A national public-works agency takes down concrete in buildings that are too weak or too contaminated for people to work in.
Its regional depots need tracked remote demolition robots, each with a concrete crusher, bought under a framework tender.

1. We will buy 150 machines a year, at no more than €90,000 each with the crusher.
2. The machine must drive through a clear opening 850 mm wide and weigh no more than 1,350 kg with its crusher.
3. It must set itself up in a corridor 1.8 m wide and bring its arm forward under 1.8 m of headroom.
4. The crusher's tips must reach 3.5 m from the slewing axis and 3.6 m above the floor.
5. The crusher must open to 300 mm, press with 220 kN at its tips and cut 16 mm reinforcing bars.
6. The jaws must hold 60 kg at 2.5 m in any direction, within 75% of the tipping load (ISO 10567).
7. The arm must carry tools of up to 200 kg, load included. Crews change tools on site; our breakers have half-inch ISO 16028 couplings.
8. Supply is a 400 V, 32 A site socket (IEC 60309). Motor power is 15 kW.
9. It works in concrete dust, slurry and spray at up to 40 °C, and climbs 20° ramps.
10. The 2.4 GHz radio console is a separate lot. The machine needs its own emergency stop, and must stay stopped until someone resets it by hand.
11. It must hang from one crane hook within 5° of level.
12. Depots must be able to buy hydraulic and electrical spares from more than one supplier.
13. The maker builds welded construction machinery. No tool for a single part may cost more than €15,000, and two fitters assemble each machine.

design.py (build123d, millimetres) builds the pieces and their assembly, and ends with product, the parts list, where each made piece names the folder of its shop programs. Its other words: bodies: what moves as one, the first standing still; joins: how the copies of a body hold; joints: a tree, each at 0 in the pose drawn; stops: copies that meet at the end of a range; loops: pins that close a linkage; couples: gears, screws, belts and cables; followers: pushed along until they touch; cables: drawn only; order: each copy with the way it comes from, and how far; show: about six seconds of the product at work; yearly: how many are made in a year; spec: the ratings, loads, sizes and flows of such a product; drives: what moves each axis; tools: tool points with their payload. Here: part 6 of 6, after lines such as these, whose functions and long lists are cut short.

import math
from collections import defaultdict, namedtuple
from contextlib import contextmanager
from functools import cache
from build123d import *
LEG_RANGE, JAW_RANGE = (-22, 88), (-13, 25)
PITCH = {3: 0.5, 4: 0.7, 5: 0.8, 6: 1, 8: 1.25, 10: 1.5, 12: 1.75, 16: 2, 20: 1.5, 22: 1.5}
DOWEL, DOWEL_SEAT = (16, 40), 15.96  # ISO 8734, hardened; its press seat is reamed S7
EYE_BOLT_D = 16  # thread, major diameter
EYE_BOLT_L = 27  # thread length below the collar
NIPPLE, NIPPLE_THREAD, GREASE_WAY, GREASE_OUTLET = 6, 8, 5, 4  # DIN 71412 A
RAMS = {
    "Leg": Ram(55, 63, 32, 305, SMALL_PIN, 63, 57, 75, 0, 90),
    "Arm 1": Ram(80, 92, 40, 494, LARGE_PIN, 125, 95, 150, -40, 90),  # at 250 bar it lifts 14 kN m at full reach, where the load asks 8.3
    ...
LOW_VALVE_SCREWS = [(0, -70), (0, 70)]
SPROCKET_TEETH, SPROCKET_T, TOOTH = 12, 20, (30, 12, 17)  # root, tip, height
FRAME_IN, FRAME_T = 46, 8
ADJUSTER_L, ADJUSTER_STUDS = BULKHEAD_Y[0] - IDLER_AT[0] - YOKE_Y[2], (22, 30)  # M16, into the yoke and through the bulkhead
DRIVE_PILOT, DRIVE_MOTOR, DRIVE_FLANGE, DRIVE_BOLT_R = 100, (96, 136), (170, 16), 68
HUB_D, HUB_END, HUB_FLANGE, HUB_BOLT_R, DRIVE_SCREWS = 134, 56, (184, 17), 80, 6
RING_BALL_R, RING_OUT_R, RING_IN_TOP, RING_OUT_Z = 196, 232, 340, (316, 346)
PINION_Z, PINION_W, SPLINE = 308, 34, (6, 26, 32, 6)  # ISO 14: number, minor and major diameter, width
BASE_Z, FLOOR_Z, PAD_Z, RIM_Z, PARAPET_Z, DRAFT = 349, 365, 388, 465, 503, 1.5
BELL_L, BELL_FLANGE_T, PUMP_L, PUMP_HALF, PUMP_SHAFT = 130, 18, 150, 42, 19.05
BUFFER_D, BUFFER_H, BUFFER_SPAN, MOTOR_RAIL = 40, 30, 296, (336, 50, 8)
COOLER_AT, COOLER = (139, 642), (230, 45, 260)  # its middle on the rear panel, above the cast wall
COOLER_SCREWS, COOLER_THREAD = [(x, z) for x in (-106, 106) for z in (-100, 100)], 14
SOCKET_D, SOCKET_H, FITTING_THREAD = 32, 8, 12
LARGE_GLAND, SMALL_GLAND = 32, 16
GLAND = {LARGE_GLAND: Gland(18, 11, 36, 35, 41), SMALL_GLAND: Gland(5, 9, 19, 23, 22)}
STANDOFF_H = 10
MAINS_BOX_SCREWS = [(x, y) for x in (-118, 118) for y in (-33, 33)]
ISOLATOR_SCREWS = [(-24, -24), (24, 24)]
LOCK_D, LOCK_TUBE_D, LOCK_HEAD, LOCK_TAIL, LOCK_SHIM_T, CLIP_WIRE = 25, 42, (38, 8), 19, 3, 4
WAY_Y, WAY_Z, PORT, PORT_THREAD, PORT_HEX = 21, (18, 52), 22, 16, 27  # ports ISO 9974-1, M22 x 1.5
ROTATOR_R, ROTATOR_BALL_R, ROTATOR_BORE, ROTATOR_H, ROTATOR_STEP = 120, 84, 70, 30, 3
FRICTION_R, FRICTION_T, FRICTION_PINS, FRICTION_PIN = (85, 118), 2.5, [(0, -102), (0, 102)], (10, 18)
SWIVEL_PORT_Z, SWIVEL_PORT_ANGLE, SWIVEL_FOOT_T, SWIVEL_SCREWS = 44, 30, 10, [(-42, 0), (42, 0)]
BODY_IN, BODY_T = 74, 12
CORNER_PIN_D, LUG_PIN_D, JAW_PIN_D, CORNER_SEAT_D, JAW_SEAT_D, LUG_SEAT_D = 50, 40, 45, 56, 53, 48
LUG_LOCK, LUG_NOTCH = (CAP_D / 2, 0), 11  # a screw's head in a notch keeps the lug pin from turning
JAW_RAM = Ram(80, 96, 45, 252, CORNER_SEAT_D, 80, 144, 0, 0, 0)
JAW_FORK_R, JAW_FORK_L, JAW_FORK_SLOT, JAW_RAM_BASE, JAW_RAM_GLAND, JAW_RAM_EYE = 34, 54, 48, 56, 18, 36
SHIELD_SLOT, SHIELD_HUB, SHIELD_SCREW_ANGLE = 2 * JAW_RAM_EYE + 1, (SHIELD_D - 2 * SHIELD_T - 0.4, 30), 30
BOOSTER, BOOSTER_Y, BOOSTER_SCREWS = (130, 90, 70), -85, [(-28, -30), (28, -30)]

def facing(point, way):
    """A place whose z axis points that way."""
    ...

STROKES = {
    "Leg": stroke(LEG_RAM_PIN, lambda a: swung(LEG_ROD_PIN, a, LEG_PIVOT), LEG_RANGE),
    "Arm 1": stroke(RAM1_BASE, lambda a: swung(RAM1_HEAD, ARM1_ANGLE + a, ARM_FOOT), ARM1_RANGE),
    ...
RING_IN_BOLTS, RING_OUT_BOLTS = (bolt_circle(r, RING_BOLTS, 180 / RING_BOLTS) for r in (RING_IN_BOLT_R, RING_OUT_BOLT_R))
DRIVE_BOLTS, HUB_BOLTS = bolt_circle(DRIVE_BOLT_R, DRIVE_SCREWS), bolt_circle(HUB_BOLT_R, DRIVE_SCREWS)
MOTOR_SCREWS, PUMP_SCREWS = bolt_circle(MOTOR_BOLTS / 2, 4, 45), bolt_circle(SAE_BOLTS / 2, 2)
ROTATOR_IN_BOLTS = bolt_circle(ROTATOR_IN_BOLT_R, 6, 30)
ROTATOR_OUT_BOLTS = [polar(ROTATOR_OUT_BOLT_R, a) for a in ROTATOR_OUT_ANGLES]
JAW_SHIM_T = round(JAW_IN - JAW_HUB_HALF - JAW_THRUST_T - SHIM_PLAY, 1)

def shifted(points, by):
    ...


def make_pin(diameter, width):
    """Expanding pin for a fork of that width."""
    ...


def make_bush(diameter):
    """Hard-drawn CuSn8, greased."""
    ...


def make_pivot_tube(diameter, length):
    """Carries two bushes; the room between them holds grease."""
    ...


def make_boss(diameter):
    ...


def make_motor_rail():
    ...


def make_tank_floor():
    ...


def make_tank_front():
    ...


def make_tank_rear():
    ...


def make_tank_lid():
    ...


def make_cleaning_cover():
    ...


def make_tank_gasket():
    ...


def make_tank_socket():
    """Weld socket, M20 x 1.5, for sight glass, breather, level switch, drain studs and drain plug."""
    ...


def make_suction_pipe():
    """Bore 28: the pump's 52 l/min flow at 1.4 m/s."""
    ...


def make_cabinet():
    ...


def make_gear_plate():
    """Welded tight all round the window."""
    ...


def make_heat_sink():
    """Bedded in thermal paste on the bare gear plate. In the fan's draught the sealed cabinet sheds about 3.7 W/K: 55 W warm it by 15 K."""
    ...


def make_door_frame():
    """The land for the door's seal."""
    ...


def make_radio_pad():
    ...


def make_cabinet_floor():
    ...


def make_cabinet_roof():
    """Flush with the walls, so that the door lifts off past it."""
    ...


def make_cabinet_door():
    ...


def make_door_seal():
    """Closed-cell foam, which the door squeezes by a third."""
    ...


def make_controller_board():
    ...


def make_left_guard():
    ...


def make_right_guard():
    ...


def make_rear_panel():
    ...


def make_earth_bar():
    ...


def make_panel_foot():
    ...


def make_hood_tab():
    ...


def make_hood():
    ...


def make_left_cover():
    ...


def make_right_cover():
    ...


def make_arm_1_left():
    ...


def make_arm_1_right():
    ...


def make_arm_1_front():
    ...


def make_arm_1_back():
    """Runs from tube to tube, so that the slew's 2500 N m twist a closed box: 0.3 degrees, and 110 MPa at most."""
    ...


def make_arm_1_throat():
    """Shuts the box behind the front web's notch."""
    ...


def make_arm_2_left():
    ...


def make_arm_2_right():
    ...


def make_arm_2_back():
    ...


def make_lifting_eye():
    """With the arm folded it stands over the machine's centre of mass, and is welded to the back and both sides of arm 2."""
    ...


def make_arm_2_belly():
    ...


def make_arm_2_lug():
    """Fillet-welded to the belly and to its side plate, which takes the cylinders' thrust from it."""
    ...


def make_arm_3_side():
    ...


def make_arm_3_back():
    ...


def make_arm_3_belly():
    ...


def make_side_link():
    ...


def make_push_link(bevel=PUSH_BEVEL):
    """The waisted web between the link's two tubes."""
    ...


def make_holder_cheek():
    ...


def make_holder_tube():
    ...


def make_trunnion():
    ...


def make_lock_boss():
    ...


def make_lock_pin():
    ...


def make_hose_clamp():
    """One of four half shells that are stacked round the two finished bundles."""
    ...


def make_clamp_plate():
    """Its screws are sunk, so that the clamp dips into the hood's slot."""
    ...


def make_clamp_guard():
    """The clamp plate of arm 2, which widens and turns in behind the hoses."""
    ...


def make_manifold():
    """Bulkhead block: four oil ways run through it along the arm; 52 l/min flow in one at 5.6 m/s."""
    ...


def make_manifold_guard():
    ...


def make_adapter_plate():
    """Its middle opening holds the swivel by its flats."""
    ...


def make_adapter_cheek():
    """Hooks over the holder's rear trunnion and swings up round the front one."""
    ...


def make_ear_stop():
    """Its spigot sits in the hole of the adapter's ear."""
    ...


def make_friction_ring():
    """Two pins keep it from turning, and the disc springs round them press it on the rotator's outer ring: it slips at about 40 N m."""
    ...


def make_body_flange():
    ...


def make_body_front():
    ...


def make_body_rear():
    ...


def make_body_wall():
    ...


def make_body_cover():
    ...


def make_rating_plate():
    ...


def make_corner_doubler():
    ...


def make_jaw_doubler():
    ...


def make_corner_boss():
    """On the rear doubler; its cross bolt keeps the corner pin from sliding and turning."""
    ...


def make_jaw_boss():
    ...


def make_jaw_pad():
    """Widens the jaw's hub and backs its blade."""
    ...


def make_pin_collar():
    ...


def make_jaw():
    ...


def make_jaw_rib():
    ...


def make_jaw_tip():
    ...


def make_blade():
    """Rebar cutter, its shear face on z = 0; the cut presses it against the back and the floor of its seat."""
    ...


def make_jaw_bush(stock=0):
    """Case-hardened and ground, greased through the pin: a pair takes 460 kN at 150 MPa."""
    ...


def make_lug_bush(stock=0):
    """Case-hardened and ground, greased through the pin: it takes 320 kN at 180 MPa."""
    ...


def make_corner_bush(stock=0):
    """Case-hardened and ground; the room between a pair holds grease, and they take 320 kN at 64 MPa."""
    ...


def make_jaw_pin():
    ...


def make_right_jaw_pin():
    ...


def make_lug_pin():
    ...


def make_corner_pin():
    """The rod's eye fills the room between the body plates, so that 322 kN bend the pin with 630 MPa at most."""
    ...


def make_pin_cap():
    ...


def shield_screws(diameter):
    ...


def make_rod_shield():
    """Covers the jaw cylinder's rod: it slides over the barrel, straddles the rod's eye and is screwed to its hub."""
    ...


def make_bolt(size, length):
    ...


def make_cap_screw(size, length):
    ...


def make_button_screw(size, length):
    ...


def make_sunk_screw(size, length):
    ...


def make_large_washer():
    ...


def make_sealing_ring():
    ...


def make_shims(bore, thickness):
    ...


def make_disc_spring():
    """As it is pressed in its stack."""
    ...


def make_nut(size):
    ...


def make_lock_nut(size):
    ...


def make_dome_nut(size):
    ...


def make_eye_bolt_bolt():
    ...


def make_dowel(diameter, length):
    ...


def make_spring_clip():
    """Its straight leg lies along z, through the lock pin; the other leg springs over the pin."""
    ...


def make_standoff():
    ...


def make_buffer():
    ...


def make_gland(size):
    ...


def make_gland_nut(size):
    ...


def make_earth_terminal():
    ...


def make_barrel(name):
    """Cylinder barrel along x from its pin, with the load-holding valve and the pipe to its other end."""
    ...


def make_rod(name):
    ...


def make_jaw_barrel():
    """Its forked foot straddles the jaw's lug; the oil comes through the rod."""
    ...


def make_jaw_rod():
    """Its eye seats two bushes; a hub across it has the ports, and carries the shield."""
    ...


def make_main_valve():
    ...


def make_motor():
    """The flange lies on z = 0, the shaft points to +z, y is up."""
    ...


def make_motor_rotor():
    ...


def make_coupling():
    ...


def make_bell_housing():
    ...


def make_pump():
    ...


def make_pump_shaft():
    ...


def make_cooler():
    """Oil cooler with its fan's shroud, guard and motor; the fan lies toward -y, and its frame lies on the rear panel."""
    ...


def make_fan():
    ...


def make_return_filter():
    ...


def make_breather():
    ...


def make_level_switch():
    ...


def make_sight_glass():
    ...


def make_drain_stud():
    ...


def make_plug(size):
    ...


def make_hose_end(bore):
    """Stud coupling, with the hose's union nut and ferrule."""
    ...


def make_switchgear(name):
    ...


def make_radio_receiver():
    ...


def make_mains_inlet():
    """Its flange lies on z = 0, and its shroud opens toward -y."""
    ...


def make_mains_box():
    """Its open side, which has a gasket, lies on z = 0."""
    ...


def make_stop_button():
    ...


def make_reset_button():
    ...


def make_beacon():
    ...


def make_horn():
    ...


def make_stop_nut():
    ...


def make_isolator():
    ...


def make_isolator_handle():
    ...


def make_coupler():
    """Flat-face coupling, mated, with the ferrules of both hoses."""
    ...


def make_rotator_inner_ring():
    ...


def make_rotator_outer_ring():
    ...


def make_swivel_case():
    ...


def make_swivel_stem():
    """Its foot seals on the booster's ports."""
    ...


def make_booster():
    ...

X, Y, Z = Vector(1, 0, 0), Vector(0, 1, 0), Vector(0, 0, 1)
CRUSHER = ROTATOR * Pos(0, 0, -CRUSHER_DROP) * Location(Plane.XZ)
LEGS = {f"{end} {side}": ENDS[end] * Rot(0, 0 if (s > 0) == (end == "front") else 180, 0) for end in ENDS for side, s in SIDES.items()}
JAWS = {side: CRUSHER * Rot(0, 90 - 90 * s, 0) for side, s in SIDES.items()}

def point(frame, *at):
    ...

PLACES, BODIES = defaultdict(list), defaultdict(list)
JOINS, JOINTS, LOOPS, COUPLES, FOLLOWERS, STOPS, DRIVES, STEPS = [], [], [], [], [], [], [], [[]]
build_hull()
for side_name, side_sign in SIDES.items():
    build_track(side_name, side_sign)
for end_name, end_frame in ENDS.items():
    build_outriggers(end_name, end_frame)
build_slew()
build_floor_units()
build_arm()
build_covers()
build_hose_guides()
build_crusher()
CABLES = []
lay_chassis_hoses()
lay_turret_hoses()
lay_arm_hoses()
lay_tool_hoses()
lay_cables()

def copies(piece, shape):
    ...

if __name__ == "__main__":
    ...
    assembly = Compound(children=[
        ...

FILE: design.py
        *copies("Bolt M12x25", make_bolt(12, 25)),  # Bolt M12x25
        *copies("Main valve", make_main_valve()),  # Main valve
        *copies("Cabinet", make_cabinet()),  # Cabinet
        *copies("Gear plate", make_gear_plate()),  # Gear plate
        *copies("Dome nut M5", make_dome_nut(5)),  # Dome nut M5
        *copies("Door frame", make_door_frame()),  # Door frame
        *copies("Cabinet floor", make_cabinet_floor()),  # Cabinet floor
        *copies("Cabinet roof", make_cabinet_roof()),  # Cabinet roof
        *copies("Radio pad", make_radio_pad()),  # Radio pad
        *copies("Nut M6", make_nut(6)),  # Nut M6
        *copies("Gland M32", make_gland(32)),  # Gland M32
        *copies("Gland nut M32", make_gland_nut(32)),  # Gland nut M32
        *copies("Gland M16", make_gland(16)),  # Gland M16
        *copies("Gland nut M16", make_gland_nut(16)),  # Gland nut M16

        *copies("Earth terminal", make_earth_terminal()),  # Earth terminal
        *copies("Bolt M6x8", make_bolt(6, 8)),  # Bolt M6x8
        *copies("Standoff", make_standoff()),  # Standoff
        *copies("Controller board", make_controller_board()),  # Controller board
        *copies("Cap screw M3x6", make_cap_screw(3, 6)),  # Cap screw M3x6
        *copies("Soft starter", make_switchgear("Soft starter")),  # Soft starter
        *copies("Cap screw M4x8", make_cap_screw(4, 8)),  # Cap screw M4x8
        *copies("Power supply", make_switchgear("Power supply")),  # Power supply
        *copies("Contactor", make_switchgear("Contactor")),  # Contactor
        *copies("Motor breaker", make_switchgear("Motor breaker")),  # Motor breaker
        *copies("Safety relay", make_switchgear("Safety relay")),  # Safety relay
        *copies("Heat sink", make_heat_sink()),  # Heat sink
        *copies("Cap screw M4x16", make_cap_screw(4, 16)),  # Cap screw M4x16
        *copies("Radio receiver", make_radio_receiver()),  # Radio receiver
        *copies("Bolt M6x12", make_bolt(6, 12)),  # Bolt M6x12
        *copies("Cabinet door", make_cabinet_door()),  # Cabinet door
        *copies("Door seal", make_door_seal()),  # Door seal
        *copies("Button screw M5x10", make_button_screw(5, 10)),  # Button screw M5x10
        *copies("Buffer", make_buffer()),  # Buffer
        *copies("Motor", make_motor()),  # Motor
        *copies("Motor rotor", make_motor_rotor()),  # Motor rotor
        *copies("Coupling", make_coupling()),  # Coupling
        *copies("Bell housing", make_bell_housing()),  # Bell housing
        *copies("Bolt M12x30", make_bolt(12, 30)),  # Bolt M12x30
        *copies("Pump", make_pump()),  # Pump
        *copies("Pump shaft", make_pump_shaft()),  # Pump shaft
        *copies("Cap screw M10x30", make_cap_screw(10, 30)),  # Cap screw M10x30
        *copies("Motor rail", make_motor_rail()),  # Motor rail
        *copies("Bolt M10x40", make_bolt(10, 40)),  # Bolt M10x40
        *copies("Lock nut M10", make_lock_nut(10)),  # Lock nut M10
        *copies("Tank floor", make_tank_floor()),  # Tank floor
        *copies("Tank front", make_tank_front()),  # Tank front
        *copies("Suction pipe", make_suction_pipe()),  # Suction pipe
        *copies("Tank rear", make_tank_rear()),  # Tank rear
        *copies("Tank lid", make_tank_lid()),  # Tank lid
        *copies("Tank socket", make_tank_socket()),  # Tank socket
        *copies("Sealing ring", make_sealing_ring()),  # Sealing ring
        *copies("Sight glass", make_sight_glass()),  # Sight glass
        *copies("Breather", make_breather()),  # Breather
        *copies("Level switch", make_level_switch()),  # Level switch
        *copies("Drain stud", make_drain_stud()),  # Drain stud
        *copies("Return filter", make_return_filter()),  # Return filter
        *copies("Bolt M8x20", make_bolt(8, 20)),  # Bolt M8x20
        *copies("Plug M20", make_plug(20)),  # Plug M20
        *copies("Tank gasket", make_tank_gasket()),  # Tank gasket
        *copies("Cleaning cover", make_cleaning_cover()),  # Cleaning cover
        *copies("Bolt M6x16", make_bolt(6, 16)),  # Bolt M6x16
        *copies("Cooler", make_cooler()),  # Cooler
        *copies("Fan", make_fan()),  # Fan
        *copies("Arm 1 left", make_arm_1_left()),  # Arm 1 left
        *copies("Arm 1 front", make_arm_1_front()),  # Arm 1 front
        *copies("Arm 1 throat", make_arm_1_throat()),  # Arm 1 throat
        *copies("Arm 1 back", make_arm_1_back()),  # Arm 1 back
        *copies("Arm 1 right", make_arm_1_right()),  # Arm 1 right
        *copies("Tube 40x120", make_pivot_tube(40, 120)),  # Tube 40x120
        *copies("Tube 40x112", make_pivot_tube(40, 112)),  # Tube 40x112
        *copies("Boss 40", make_boss(40)),  # Boss 40
        *copies("Bush 40", make_bush(40)),  # Bush 40
        *copies("Pin 40x136", make_pin(40, 136)),  # Pin 40x136
        *copies("Arm 2 left", make_arm_2_left()),  # Arm 2 left
        *copies("Arm 2 belly", make_arm_2_belly()),  # Arm 2 belly
        *copies("Arm 2 back", make_arm_2_back()),  # Arm 2 back
        *copies("Lifting eye", make_lifting_eye()),  # Lifting eye
        *copies("Arm 2 right", make_arm_2_right()),  # Arm 2 right
        *copies("Arm 2 lug", make_arm_2_lug()),  # Arm 2 lug
        *copies("Pin 40x154", make_pin(40, 154)),  # Pin 40x154
        *copies("Arm 2 barrel", make_barrel("Arm 2")),  # Arm 2 barrel
        *copies("Arm 2 rod", make_rod("Arm 2")),  # Arm 2 rod
        *copies("Pin 40x118", make_pin(40, 118)),  # Pin 40x118
        *copies("Arm 3 side", make_arm_3_side()),  # Arm 3 side
        *copies("Arm 3 belly", make_arm_3_belly()),  # Arm 3 belly
        *copies("Arm 3 back", make_arm_3_back()),  # Arm 3 back
        *copies("Tube 30x100", make_pivot_tube(30, 100)),  # Tube 30x100
        *copies("Boss 30", make_boss(30)),  # Boss 30
        *copies("Arm 3 barrel", make_barrel("Arm 3")),  # Arm 3 barrel
        *copies("Arm 3 rod", make_rod("Arm 3")),  # Arm 3 rod
        *copies("Pin 40x124", make_pin(40, 124)),  # Pin 40x124
        *copies("Tilt barrel", make_barrel("Tilt")),  # Tilt barrel
        *copies("Tilt rod", make_rod("Tilt")),  # Tilt rod
        *copies("Pin 30x120", make_pin(30, 120)),  # Pin 30x120
        *copies("Side link", make_side_link()),  # Side link
        *copies("Pin 30x136", make_pin(30, 136)),  # Pin 30x136
        *copies("Push link", make_push_link()),  # Push link
        *copies("Holder tube", make_holder_tube()),  # Holder tube
        *copies("Holder cheek", make_holder_cheek()),  # Holder cheek
        *copies("Trunnion", make_trunnion()),  # Trunnion
        *copies("Lock boss", make_lock_boss()),  # Lock boss
        *copies("Pin 30x200", make_pin(30, 200)),  # Pin 30x200
        *copies("Left guard", make_left_guard()),  # Left guard
        *copies("Panel foot", make_panel_foot()),  # Panel foot
        *copies("Hood tab", make_hood_tab()),  # Hood tab
        *copies("Right guard", make_right_guard()),  # Right guard
        *copies("Rear panel", make_rear_panel()),  # Rear panel
        *copies("Earth bar", make_earth_bar()),  # Earth bar
        *copies("Mains inlet", make_mains_inlet()),  # Mains inlet
        *copies("Button screw M5x16", make_button_screw(5, 16)),  # Button screw M5x16
        *copies("Lock nut M5", make_lock_nut(5)),  # Lock nut M5
        *copies("Stop button", make_stop_button()),  # Stop button
        *copies("Stop nut", make_stop_nut()),  # Stop nut
        *copies("Reset button", make_reset_button()),  # Reset button
        *copies("Beacon", make_beacon()),  # Beacon
        *copies("Horn", make_horn()),  # Horn
        *copies("Cable anchor", make_eye_bolt_bolt()),  # Cable anchor
        *copies("Isolator", make_isolator()),  # Isolator
        *copies("Isolator handle", make_isolator_handle()),  # Isolator handle
        *copies("Cap screw M4x20", make_cap_screw(4, 20)),  # Cap screw M4x20
        *copies("Mains box", make_mains_box()),  # Mains box
        *copies("Left cover", make_left_cover()),  # Left cover
        *copies("Large washer", make_large_washer()),  # Large washer
        *copies("Button screw M6x16", make_button_screw(6, 16)),  # Button screw M6x16
        *copies("Right cover", make_right_cover()),  # Right cover
        *copies("Hood", make_hood()),  # Hood
        *copies("Hose clamp", make_hose_clamp()),  # Hose clamp
        *copies("Clamp plate", make_clamp_plate()),  # Clamp plate
        *copies("Clamp guard", make_clamp_guard()),  # Clamp guard
        *copies("Cap screw M6x80", make_cap_screw(6, 80)),  # Cap screw M6x80
        *copies("Manifold", make_manifold()),  # Manifold
        *copies("Hose end DN6", make_hose_end(6)),  # Hose end DN6
        *copies("Hose end DN12", make_hose_end(12)),  # Hose end DN12
        *copies("Plug M22", make_plug(PORT)),  # Plug M22
        *copies("Manifold guard", make_manifold_guard()),  # Manifold guard
        *copies("Sunk screw M6x90", make_sunk_screw(6, 90)),  # Sunk screw M6x90
        *copies("Body rear", make_body_rear()),  # Body rear
        *copies("Jaw doubler", make_jaw_doubler()),  # Jaw doubler
        *copies("Corner doubler", make_corner_doubler()),  # Corner doubler
        *copies("Corner boss", make_corner_boss()),  # Corner boss
        *copies("Jaw boss", make_jaw_boss()),  # Jaw boss
        *copies("Body wall", make_body_wall()),  # Body wall
        *copies("Body front", make_body_front()),  # Body front
        *copies("Pin collar", make_pin_collar()),  # Pin collar
        *copies("Body flange", make_body_flange()),  # Body flange
        *copies("Rotator outer ring", make_rotator_outer_ring()),  # Rotator outer ring
        *copies("Rotator inner ring", make_rotator_inner_ring()),  # Rotator inner ring
        *copies("Booster", make_booster()),  # Booster
        *copies("Bolt M8x25", make_bolt(8, 25)),  # Bolt M8x25
        *copies("Swivel stem", make_swivel_stem()),  # Swivel stem
        *copies("Swivel case", make_swivel_case()),  # Swivel case
        *copies("Body cover", make_body_cover()),  # Body cover
        *copies("Rating plate", make_rating_plate()),  # Rating plate
        *copies("Jaw", make_jaw()),  # Jaw
        *copies("Jaw rib", make_jaw_rib()),  # Jaw rib
        *copies("Jaw tip", make_jaw_tip()),  # Jaw tip
        *copies("Jaw pad", make_jaw_pad()),  # Jaw pad
        *copies("Jaw bush", make_jaw_bush()),  # Jaw bush
        *copies("Lug bush", make_lug_bush()),  # Lug bush
        *copies("Blade", make_blade()),  # Blade
        *copies("Jaw shims", make_shims(JAW_PIN_D, JAW_SHIM_T)),  # Jaw shims
        *copies("Sunk screw M6x30", make_sunk_screw(6, 30)),  # Sunk screw M6x30
        *copies("Jaw pin", make_jaw_pin()),  # Jaw pin
        *copies("Right jaw pin", make_right_jaw_pin()),  # Right jaw pin
        *copies("Pin cap", make_pin_cap()),  # Pin cap
        *copies("Jaw barrel", make_jaw_barrel()),  # Jaw barrel
        *copies("Jaw rod", make_jaw_rod()),  # Jaw rod
        *copies("Corner bush", make_corner_bush()),  # Corner bush
        *copies("Rod shield", make_rod_shield()),  # Rod shield
        *copies("Lug pin", make_lug_pin()),  # Lug pin
        *copies("Cap screw M6x10", make_cap_screw(6, 10)),  # Cap screw M6x10
        *copies("Corner pin", make_corner_pin()),  # Corner pin
        *copies("Bolt M8x80", make_bolt(8, 80)),  # Bolt M8x80
        *copies("Lock nut M8", make_lock_nut(8)),  # Lock nut M8
        *copies("Friction ring", make_friction_ring()),  # Friction ring
        *copies("Disc spring", make_disc_spring()),  # Disc spring
        *copies("Adapter plate", make_adapter_plate()),  # Adapter plate
        *copies("Adapter cheek", make_adapter_cheek()),  # Adapter cheek
        *copies("Ear stop", make_ear_stop()),  # Ear stop
        *copies("Friction pin", make_dowel(*FRICTION_PIN)),  # Friction pin
        *copies("Lock pin", make_lock_pin()),  # Lock pin
        *copies("Lock shims", make_shims(LOCK_D, LOCK_SHIM_T)),  # Lock shims
        *copies("Spring clip", make_spring_clip()),  # Spring clip
        *copies("Coupler", make_coupler()),  # Coupler
    ])

# ======== The product
S355, S235, C45, CRMO, WEAR = "structural steel S355", "mild steel S235", "steel C45", "alloy steel 42CrMo4", "wear steel 450 HB"
ORANGE, RED, GREY, SLATE, BLACK = "#f25410 paint", "#ea3a1c paint", "#57503f paint", "#564f53 paint", "#26231f paint"
MADE = [
    (S355, GREY, ["Hull", "Stub", "Stub pad", "Ring seat", "Belly", "Hatch", "Hull end", "Neck", "Frame roof", "Bulkhead", "Frame inner",
                  "Frame outer", "Rail", "Idler hub", "Idler", "Yoke", "Frame cover", "Bracket back", "Bracket face", "Bracket cover", "Tube 30x114",
                  "Leg belly", "Leg side A", "Leg side B", "Leg boss", "Leg back", "Leg toe", "Foot", "Union fork", "Motor rail", "Service cover",
                  "Drive doubler", "Bracket floor", "Bracket roof", "Toe eye"]),
    (S235, GREY, ["Leg guard", "Tank floor", "Tank front", "Tank rear", "Tank lid", "Tank socket", "Suction pipe", "Cabinet", "Cabinet floor",
                  "Cabinet roof", "Cabinet door", "Door frame", "Gear plate", "Radio pad", "Guard stop", "Cleaning cover"]),
    (S235, "#3b362c paint", ["Left guard", "Right guard", "Rear panel", "Panel foot", "Hood tab"]),
    (S355, ORANGE, ["Arm 1 left", "Arm 1 right", "Arm 1 front", "Arm 1 back", "Arm 2 left", "Arm 2 right", "Arm 2 belly", "Arm 2 back", "Arm 2 lug",
                    "Arm 3 side", "Arm 3 belly", "Arm 3 back", "Tube 40x120", "Tube 40x112", "Tube 30x100", "Boss 30", "Boss 40", "Side link",
                    "Push link", "Holder tube", "Holder cheek", "Trunnion", "Lock boss", "Arm 1 throat", "Lifting eye"]),
    (S355, BLACK, ["Keeper", "Manifold guard", "Clamp guard"]),
    (S355, RED, ["Body wall", "Body flange", "Body cover", "Corner boss", "Pin collar"]),
    (WEAR, RED, ["Body front", "Body rear", "Jaw doubler", "Corner doubler"]),
    (S355, SLATE, ["Adapter plate", "Adapter cheek", "Ear stop", "Rod shield"]),
    (S355, "zinc steel", ["Pinion washer", "Guard stud", "Clamp plate", "Fork sleeve"]),
    (WEAR, SLATE, ["Jaw", "Jaw rib", "Jaw tip", "Jaw boss", "Jaw pad"]),
    (WEAR, BLACK, ["Sprocket"]),
    (C45, "blackened steel", ["Roller", "Roller axle", "Idler axle"]),
    (C45, "zinc steel", ["Pin cap"]),
    (CRMO, "steel", [name for name in PLACES if name[:5] in ("Pin 3", "Pin 4")] + ["Jaw pin", "Right jaw pin", "Lug pin", "Corner pin"]),
    ("case-hardening steel 16MnCr5", "steel", ["Slew pinion", "Jaw bush", "Lug bush", "Corner bush", "Seal sleeve"]),
    (CRMO, "zinc steel", ["Lock pin", "Pin sleeve 30", "Pin sleeve 40"]),
    ("tool steel O1", "blackened steel", ["Blade"]),
    ("phosphor bronze", "bronze", ["Bush 30", "Bush 40", "Friction ring"]),
    ("ductile iron", "#453e30 paint", ["Turret base"]),
    ("free-cutting steel 11SMnPb30", "blackened steel", ["Manifold"]),
    ("acetal (POM)", "black plastic", ["Hose clamp"]),
    ("aluminium 6063-T6", "black anodised aluminium", ["Heat sink"]),
    ("aluminium 5052-H32", "aluminium", ["Rating plate"]),
    ("copper", "tinned copper", ["Earth bar"]),
    ("ASA", "#f85a0c plastic", ["Hood", "Left cover", "Right cover"]),
    ("foam", "black rubber", ["Door seal", "Union seal"]),
    ("rubber NBR", "black rubber", ["Tank gasket"]),
    ("FR4", "green plastic", ["Controller board"]),
]


def bought(name, kg, finish, threads=(), material="steel"):
    return {"bought": name, "grams": round(1000 * kg), "finish": finish, "material": material, **({"threads": list(threads)} if threads else {})}


def threads(size, points, z0, z1, male=False, pitch=None):
    return [{"male": male, "d": size, "pitch": pitch or PITCH[size], "from": [x, y, z0], "to": [x, y, z1]} for x, y in points]


def side_threads(size, points, y0, y1):
    return [{"male": False, "d": size, "pitch": PITCH[size], "from": [x, y0, z], "to": [x, y1, z]} for x, z in points]


def threads_at(size, depth, *places):
    return [{"male": False, "d": size, "pitch": PITCH[size], "from": point(place), "to": point(place, 0, 0, -depth)} for place in places]


def ram_parts(name, ram, bar, barrel_kg, rod_kg, finish, extra="with load-holding valve", in_barrel=(), in_rod=()):
    closed, opened = STROKES[name]
    sold = f"hydraulic cylinder {ram.bore}/{ram.rod} x {opened - closed:.0f}, {bar} bar, {extra}"
    return {f"{name} barrel": bought(sold, barrel_kg, finish, in_barrel), f"{name} rod": bought(sold, rod_kg, "steel", in_rod)}


def gland_parts(size, body_kg, nut_kg):
    gland, grey = GLAND[size], "light grey plastic"
    sold = f"dome-cap cable gland M{size} x 1.5 for {gland.cable} mm cable, nylon, IP68"
    return {f"Gland M{size}": bought(sold, body_kg, grey, threads(size, AXIS, 0, -gland.thread, True, 1.5), "PA6"),
            f"Gland nut M{size}": bought(f"lock nut M{size} x 1.5, nylon", nut_kg, grey, threads(size, AXIS, 0, 6, pitch=1.5), "PA6")}


AXIS = [(0, 0)]
M20_STUD = threads(20, AXIS, 0, -FITTING_THREAD, True)
PORT_STUD = threads(PORT, AXIS, 0, -FITTING_THREAD, True)
UNIT_NECK = threads(22, AXIS, 0, -13, True)
STANDARDS = {"Bolt": "ISO4017", "Cap screw": "ISO4762", "Button screw": "ISO7380", "Sunk screw": "ISO10642",
             "Nut": "ISO4032", "Lock nut": "ISO7040", "Dome nut": "DIN1587"}
WHEEL_DRIVE = "hydraulic wheel drive, piston motor with planetary gearbox 25:1 and spring brake, 800 N m"
SLEW_RING = "slewing ring 464 x 50, sealed four-point ball bearing, 80 inner teeth module 4"
SLEW_MOTOR = "orbital hydraulic motor 250 cm3 with spring brake and cross-port relief valves, SAE A, splined shaft, 550 N m"
UNION = "hydraulic rotary union, 4 ways (pressure, return, leak oil, load signal), 250 bar, spigot flange, with 4-way slip ring"
MAIN_MOTOR = ("increased-output IEC induction motor, long 132M frame B35 (as Siemens 1LE1003-1CA7), 2-pole, 15 kW, 2900 rpm, 400 V 28 A, "
              "with thermistor")
PUMP = "axial piston pump 18 cm3, load sensing, SAE A, 250 bar"
MAIN_VALVE = "load-sensing valve block 250 bar, 6 sections with pressure limiters, signal shuttle, enable valve, pressure sensor, 24 V 50 W, CAN"
OIL_COOLER = "oil cooler 5 kW with fan motor 24 V 60 W"
LAMP = "LED work lamp 24 V 18 W, IP67"
ISOLATOR = "main switch 40 A, 3-pole, plate 64 x 64"
ROTATOR_RING = "slewing ring 240 x 33, sealed four-point ball bearing"
SWIVEL = "hydraulic rotary union, 2 ways, 250 bar, 60 l/min, flange foot with O-rings"
ROLLER_BEARING = "double-row angular contact ball bearing 3004-2RS, 20 x 42 x 16, sealed, C0 9.6 kN"
IDLER_BEARING = "double-row angular contact ball bearing 3204-2RS, 20 x 47 x 20.6, sealed, C0 12 kN"
BOUGHT = {
    **{name: {"bought": f"{STANDARDS[kind]} {size}", "finish": "blackened steel"}
       for name in PLACES for kind, _, size in [name.rpartition(" ")] if kind in STANDARDS},
    "Track adjuster": bought("track adjuster: grease cylinder 35 x 50 with valve, recoil spring preloaded to 12 kN, 15 mm travel", 3, BLACK,
                             threads(16, AXIS, 0, -ADJUSTER_STUDS[0], True) + threads(16, AXIS, ADJUSTER_L, ADJUSTER_L + ADJUSTER_STUDS[1], True)),
    "Large washer": bought("large washer ISO7093 M6, 18 x 1.6", 0.003, "zinc steel"),
    "Jaw shims": bought(f"shim washers DIN 988 45 x 55, picked to about {JAW_SHIM_T} mm", 0.011, "steel"),
    "Lock shims": bought(f"shim washers DIN 988 25 x 35, picked to about {LOCK_SHIM_T} mm", 0.011, "steel"),
    "Dowel": bought(f"hardened dowel pin ISO 8734, {DOWEL[0]} x {DOWEL[1]}", 0.062, "steel"),
    "Friction pin": {"bought": f"ISO2338 {FRICTION_PIN[0]}x{FRICTION_PIN[1]}"},
    "Disc spring": bought("disc spring DIN 2093 A, 20 x 10.2 x 1.1, 1520 N", 0.002, "blackened steel", material="spring steel 51CrV4"),
    "Sealing ring": bought("flat sealing ring DIN 7603 20 x 26 x 1.5, copper, for M20", 0.003, "copper", material="copper"),
    "Bearing inner ring": bought(ROLLER_BEARING, 0.03, "steel"),
    "Bearing outer ring": bought(ROLLER_BEARING, 0.06, "steel"),
    "Idler bearing inner ring": bought(IDLER_BEARING, 0.045, "steel"),
    "Idler bearing outer ring": bought(IDLER_BEARING, 0.12, "steel"),
    "Shaft seal": bought("rotary shaft seal DIN 3760 AS 30 x 52 x 7, NBR, with dust lip", 0.018, "black rubber", material="rubber NBR"),
    **ram_parts("Leg", RAMS["Leg"], 250, 4.6, 4.4, "#7a7466 paint"),
    **ram_parts("Arm 1", RAMS["Arm 1"], 250, 10.5, 8.1, BLACK),
    **ram_parts("Arm 2", RAMS["Arm 2"], 250, 9.2, 8.9, "#453e30 paint"),
    **ram_parts("Arm 3", RAMS["Arm 3"], 250, 9.6, 8.7, BLACK),
    **ram_parts("Tilt", RAMS["Tilt"], 250, 5.9, 5.8, "#353029 paint"),
    **ram_parts("Jaw", JAW_RAM, 700, 5.5, 5.2, SLATE, "fed through the rod", threads_at(6, 12, Pos(*LUG_LOCK, JAW_RAM.base_w / 2)),
                threads_at(6, 10, *shield_screws(SHIELD_HUB[0])) + threads_at(NIPPLE, NIPPLE_THREAD, facing((JAW_RAM_EYE, 0, 0), X))),
    "Track": bought("rubber track 180 x 72 x 35, endless belt with steel cords and forged links", 23, "#33301f rubber", material="rubber"),
    "Wheel drive": bought(WHEEL_DRIVE, 12, GREY, threads(10, DRIVE_BOLTS, -FRAME_IN, DRIVE_FLANGE[1] - FRAME_IN)),
    "Wheel hub": bought(WHEEL_DRIVE, 7, "#7a7466 paint", threads(10, HUB_BOLTS, -SPROCKET_T / 2, -SPROCKET_T / 2 - HUB_FLANGE[1])),
    "Slew inner ring": bought(SLEW_RING, 14, "blackened steel"),
    "Slew outer ring": bought(SLEW_RING, 14, "blackened steel", threads(12, RING_OUT_BOLTS, RING_OUT_Z[1] - RING_OUT_Z[0], 0)),
    "Slew motor": bought(SLEW_MOTOR, 9, BLACK),
    "Slew shaft": bought(SLEW_MOTOR, 1.7, "steel", threads(8, AXIS, PINION_Z - PAD_Z + 0.5, PINION_Z - PAD_Z + 20.5)),
    "Union case": bought(UNION, 8.3, BLACK),
    "Union spindle": bought(UNION, 5, "steel"),
    "Chassis valve": bought("load-sensing valve block, 6 sections, 24 V 30 W, CAN", 8, "blackened steel", threads(8, LOW_VALVE_SCREWS, 0, 18)),
    "Main valve": bought(MAIN_VALVE, 15, "blackened steel"),
    "Motor": bought(MAIN_MOTOR, 48, "#3d5a78 paint", material="aluminium"),
    "Motor rotor": bought(MAIN_MOTOR, 22, "steel"),
    "Coupling": bought("claw coupling, size 38, bores 38 and 19.05, keyed", 2, "steel"),
    "Bell housing": bought("bell housing IEC FF265 to SAE A", 3.2, "aluminium",
                           threads(10, PUMP_SCREWS, BELL_L, BELL_L - 20) + threads(12, MOTOR_SCREWS, 0, BELL_FLANGE_T), "aluminium"),
    "Pump": bought(PUMP, 10, BLACK),
    "Pump shaft": bought(PUMP, 2.3, "steel"),
    "Buffer": bought("rubber buffer mount 40 x 30 M8, stud 23 mm and tapped hole", 0.09, "black rubber",
                     threads(8, AXIS, 0, -23, True) + threads(8, AXIS, BUFFER_H, BUFFER_H - 10)),
    "Cooler": bought(OIL_COOLER, 5.5, "aluminium", side_threads(8, COOLER_SCREWS, COOLER[1] / 2, COOLER[1] / 2 - COOLER_THREAD), "aluminium"),
    "Fan": bought(OIL_COOLER, 0.3, "black plastic", material="PA6"),
    "Return filter": bought("tank-top return filter 10 micron, 80 l/min, with flange seal and clog switch", 1.5, "aluminium", material="aluminium"),
    "Breather": bought("filler breather M20 x 1.5", 0.1, "black plastic", M20_STUD, "PA6"),
    "Level switch": bought("oil level and temperature sensor M20 x 1.5, 24 V", 0.2, "brass", M20_STUD, "brass"),
    "Sight glass": bought("oil sight glass M20 x 1.5", 0.03, "brass", M20_STUD, "brass"),
    "Drain stud": bought("hose stud M20 x 1.5, DN10", 0.06, "zinc steel", M20_STUD),
    "Plug M20": bought("screw plug DIN 908 M20 x 1.5", 0.04, "zinc steel", M20_STUD),
    "Plug M22": bought("screw plug ISO 9974-4 M22 x 1.5, with captive NBR seal", 0.05, "zinc steel", PORT_STUD),
    **{f"Hose end DN{bore}": bought(f"stud coupling ISO 9974-2 M22 x 1.5, with captive NBR seal and hose fitting DN{bore}", kg, "zinc steel",
                                    PORT_STUD) for bore, kg in ((6, 0.13), (12, 0.28))},
    "Grease pump": bought("cartridge grease pump 24 V 20 W", 2, "aluminium", material="aluminium"),
    "Junction box": bought("distribution box, 12 sockets M12, IP67", 0.35, "yellow plastic", material="PBT-GF30"),
    "Soft starter": bought("soft starter 400 V 15 kW with overload relay and phase monitor", 0.8, "dark grey plastic", material="PC V0"),
    "Power supply": bought("enclosed power supply 400 V to 24 V 240 W, fused, cooled through its base", 0.9, "aluminium", material="aluminium"),
    "Radio receiver": bought("radio receiver 2.4 GHz with safety stop relay, 24 V 3 W, CAN, IP67", 0.3, "black plastic", material="PC"),
    "Motor breaker": bought("motor-protective circuit breaker 3-pole 32 A, 400 V", 0.35, "light grey plastic", material="PA6 V0"),
    "Contactor": bought("contactor 3-pole 32 A AC-3 with mirror contact, coil 24 V 5 W", 0.55, "light grey plastic", material="PA6 V0"),
    "Safety relay": bought("two-channel safety relay with monitored manual reset and feedback loop, 24 V 2 W, contacts 6 A", 0.2,
                           "yellow plastic", material="PA6 V0"),
    "Mains box": bought("polycarbonate enclosure 250 x 80 x 85 with gasket, IP66", 0.4, "light grey plastic", threads(5, MAINS_BOX_SCREWS, 0, 10),
                        "PC V0"),
    "Standoff": bought("brass board spacer M3 x 10, male and female", 0.002, "brass",
                       threads(3, AXIS, 0, -6, True) + threads(3, AXIS, STANDOFF_H, STANDOFF_H - 7), "brass"),
    **gland_parts(LARGE_GLAND, 0.03, 0.006),
    **gland_parts(SMALL_GLAND, 0.007, 0.002),
    "Hose grommet": bought("push-in grommet sleeve for a 40 mm hole, NBR", 0.005, "black rubber", material="rubber NBR"),
    "Earth terminal": bought("insulated earth lug M6 for 6 mm2 wire", 0.002, "yellow plastic", material="copper"),
    "Mains inlet": bought("angled panel inlet IEC 60309, 400 V 32 A, 3P+N+E", 0.3, "red plastic", material="PA6 V0"),
    "Cable anchor": bought("eye bolt DIN580 M16, 700 kg, steel C15E, zinc-plated", 0.273, "zinc steel",
                           threads(EYE_BOLT_D, AXIS, 0, -EYE_BOLT_L, True), "forged steel C15E"),
    "Stop button": bought("emergency stop button 22 mm, 40 mm head, twist release, 2 NC, sealed back IP67", 0.056, "red plastic", UNIT_NECK, "PA6"),
    "Reset button": bought("push button 22 mm, flush, 1 NO, sealed back IP67", 0.03, "blue plastic", UNIT_NECK, "PA6"),
    "Beacon": bought("LED flashing beacon for a 22 mm hole, amber, 24 V 2 W, IP67", 0.06, "#ffa000 plastic", UNIT_NECK, "PC"),
    "Horn": bought("electronic sounder for a 22 mm hole, 100 dB, 24 V 2 W, IP65", 0.07, "black plastic", UNIT_NECK, "PC"),
    "Stop nut": bought("fixing ring M22 x 1.5, nylon", 0.004, "grey plastic", threads(22, AXIS, 0, 6, pitch=1.5), "PA6"),
    "Isolator": bought(ISOLATOR, 0.17, "black plastic", threads(4, ISOLATOR_SCREWS, 0, -12), "PA6 V0"),
    "Isolator handle": bought(ISOLATOR, 0.04, "red plastic", material="PA6"),
    "Lamp": bought(LAMP, 0.35, "black paint", material="aluminium"),
    "Lamp lens": bought(LAMP, 0.03, "white plastic", material="PC"),
    "Coupler": bought("flat-face quick coupling ISO 16028, 1/2 inch, with hose ferrules", 1.1, "zinc steel"),

    "Rotator inner ring": bought(ROTATOR_RING, 4.2, "steel", threads(16, ROTATOR_IN_BOLTS, 0, -ROTATOR_H)),
    "Rotator outer ring": bought(ROTATOR_RING, 5.1, "zinc steel", threads(10, ROTATOR_OUT_BOLTS, -ROTATOR_H, -4)),
    "Booster": bought("hydraulic pressure booster 3.2:1 with relief valve, 200 bar, 55 l/min", 9, "blackened steel",
                      threads(8, BOOSTER_SCREWS, 0, 16)
                      + side_threads(8, shifted(SWIVEL_SCREWS, (0, BODY_IN)), BOOSTER[1] / 2, BOOSTER[1] / 2 - 16)),
    "Swivel case": bought(SWIVEL, 2, "zinc steel"),
    "Swivel stem": bought(SWIVEL, 1.2, "steel"),
    "Spring clip": bought("spring cotter clip, 4 mm wire, DIN 11024", 0.014, "zinc steel", material="spring steel") | {"flexible": True},
    "Grease nipple": bought("cone-head grease nipple M6, DIN 71412", 0.003, "zinc steel", threads(NIPPLE, AXIS, 0, -5.5, True)),
}
PIECES = {name: {"folder": name.lower().replace(" ", "_"), "material": material, "finish": finish} for material, finish, names in MADE
          for name in names}
PIECES |= {name: entry for name, entry in BOUGHT.items() if name in PLACES}


def legs(angle):
    return {f"{name} leg": angle for name in LEGS}


def jaws(angle):
    return {f"{side} jaw": angle for side in JAWS}


product = {
    "name": "Tracked remote demolition robot with concrete crusher",
    "yearly": 150,
    "pieces": PIECES,
    "bodies": BODIES,
    "joins": JOINS,
    "joints": JOINTS,
    "loops": LOOPS,
    "couples": COUPLES,
    "followers": FOLLOWERS,
    "stops": STOPS,
    "drives": DRIVES,
    # The arm is rated for a tool of 200 kg; the crusher takes about 140 kg of that, and its jaws may hold the rest.
    # As on an excavator, the stance limits the load far out: 75% of the tipping load (ISO 10567) is 60 kg at 2.9 m, 28 kg at 3.8 m.
    # That holds with the feet just down. Jacked fully up they draw in: 60 kg then go out to 2.3 m, and empty jaws tip it beyond 3.7 m.
    "tools": [{"on": "Body front-1", "at": point(CRUSHER, 0, -600), "payload_kg": 60}],
    # Oil: 200 bar to arms, slew and tool, which boosts it to 640; 250 bar to lift arm 1, and through the union to tracks and legs.
    #   The pump gives 52 l/min up to 150 bar; above that the controller throttles the valves to the motor's 15 kW.
    # 400 V, 32 A: inlet, main switch, breaker, contactor, soft starter, motor (28 A), in 5 x 6 mm2;
    #   the power supply is fed behind the breaker.
    # Earth: inlet to the bar on the rear panel; on by the mains cable to the gear plate, and by the motor's cable to the motor.
    #   Straps join both the bar and the cabinet to the base.
    # 24 V, 10 A: power supply to the controller board. Its switches feed contactor coil (0.2 A), starter input, valves (3.3 A), lamps (1.5 A),
    #   fan (2.5 A), grease pump (0.8 A), beacons (0.2 A) and horn (0.1 A); all but the first two go by the harness to the distribution box,
    #   and on by M12 leads. The horn sounds before the motor starts, and the beacons flash while the radio has control.
    # 5 V, 0.1 A: the board's regulator, for its processor and the CAN bus to radio, main valve and, over the slip ring, chassis valve.
    # Inputs by the harness: motor thermistor, oil level and temperature, filter switch; oil pressure comes over CAN.
    # The safety relay watches both contacts of the stop button. It resets only when the reset button, in series with the contactor's mirror
    #   contact, is pressed and let go. Its output and the radio's stop relay lie in series in the feed of contactor and valves; without
    #   pressure the spring brakes set.
    "cables": CABLES,
    "order": STEPS[0],
    "show": [
        {"move": legs(60), "seconds": 1},
        {"move": {"left track": 180, "right track": 180}, "seconds": 0.8},
        {"move": legs(0), "seconds": 1},
        {"move": {"turret": -45, "arm 1": -45, "arm 2": 25, "arm 3": 45, "tool tilt": 20, "rotator": -33, **jaws(JAW_RANGE[1])}, "seconds": 2},
        {"move": jaws(JAW_RANGE[0]), "seconds": 1},
        {"move": {"turret": 0, "arm 1": 0, "arm 2": 0, "arm 3": 0, "tool tilt": 0, "rotator": 0, **jaws(0)}, "seconds": 1.7},
    ],
    "spec": {"grams": 1125000, "volts": 400, "watts": 15000},
}
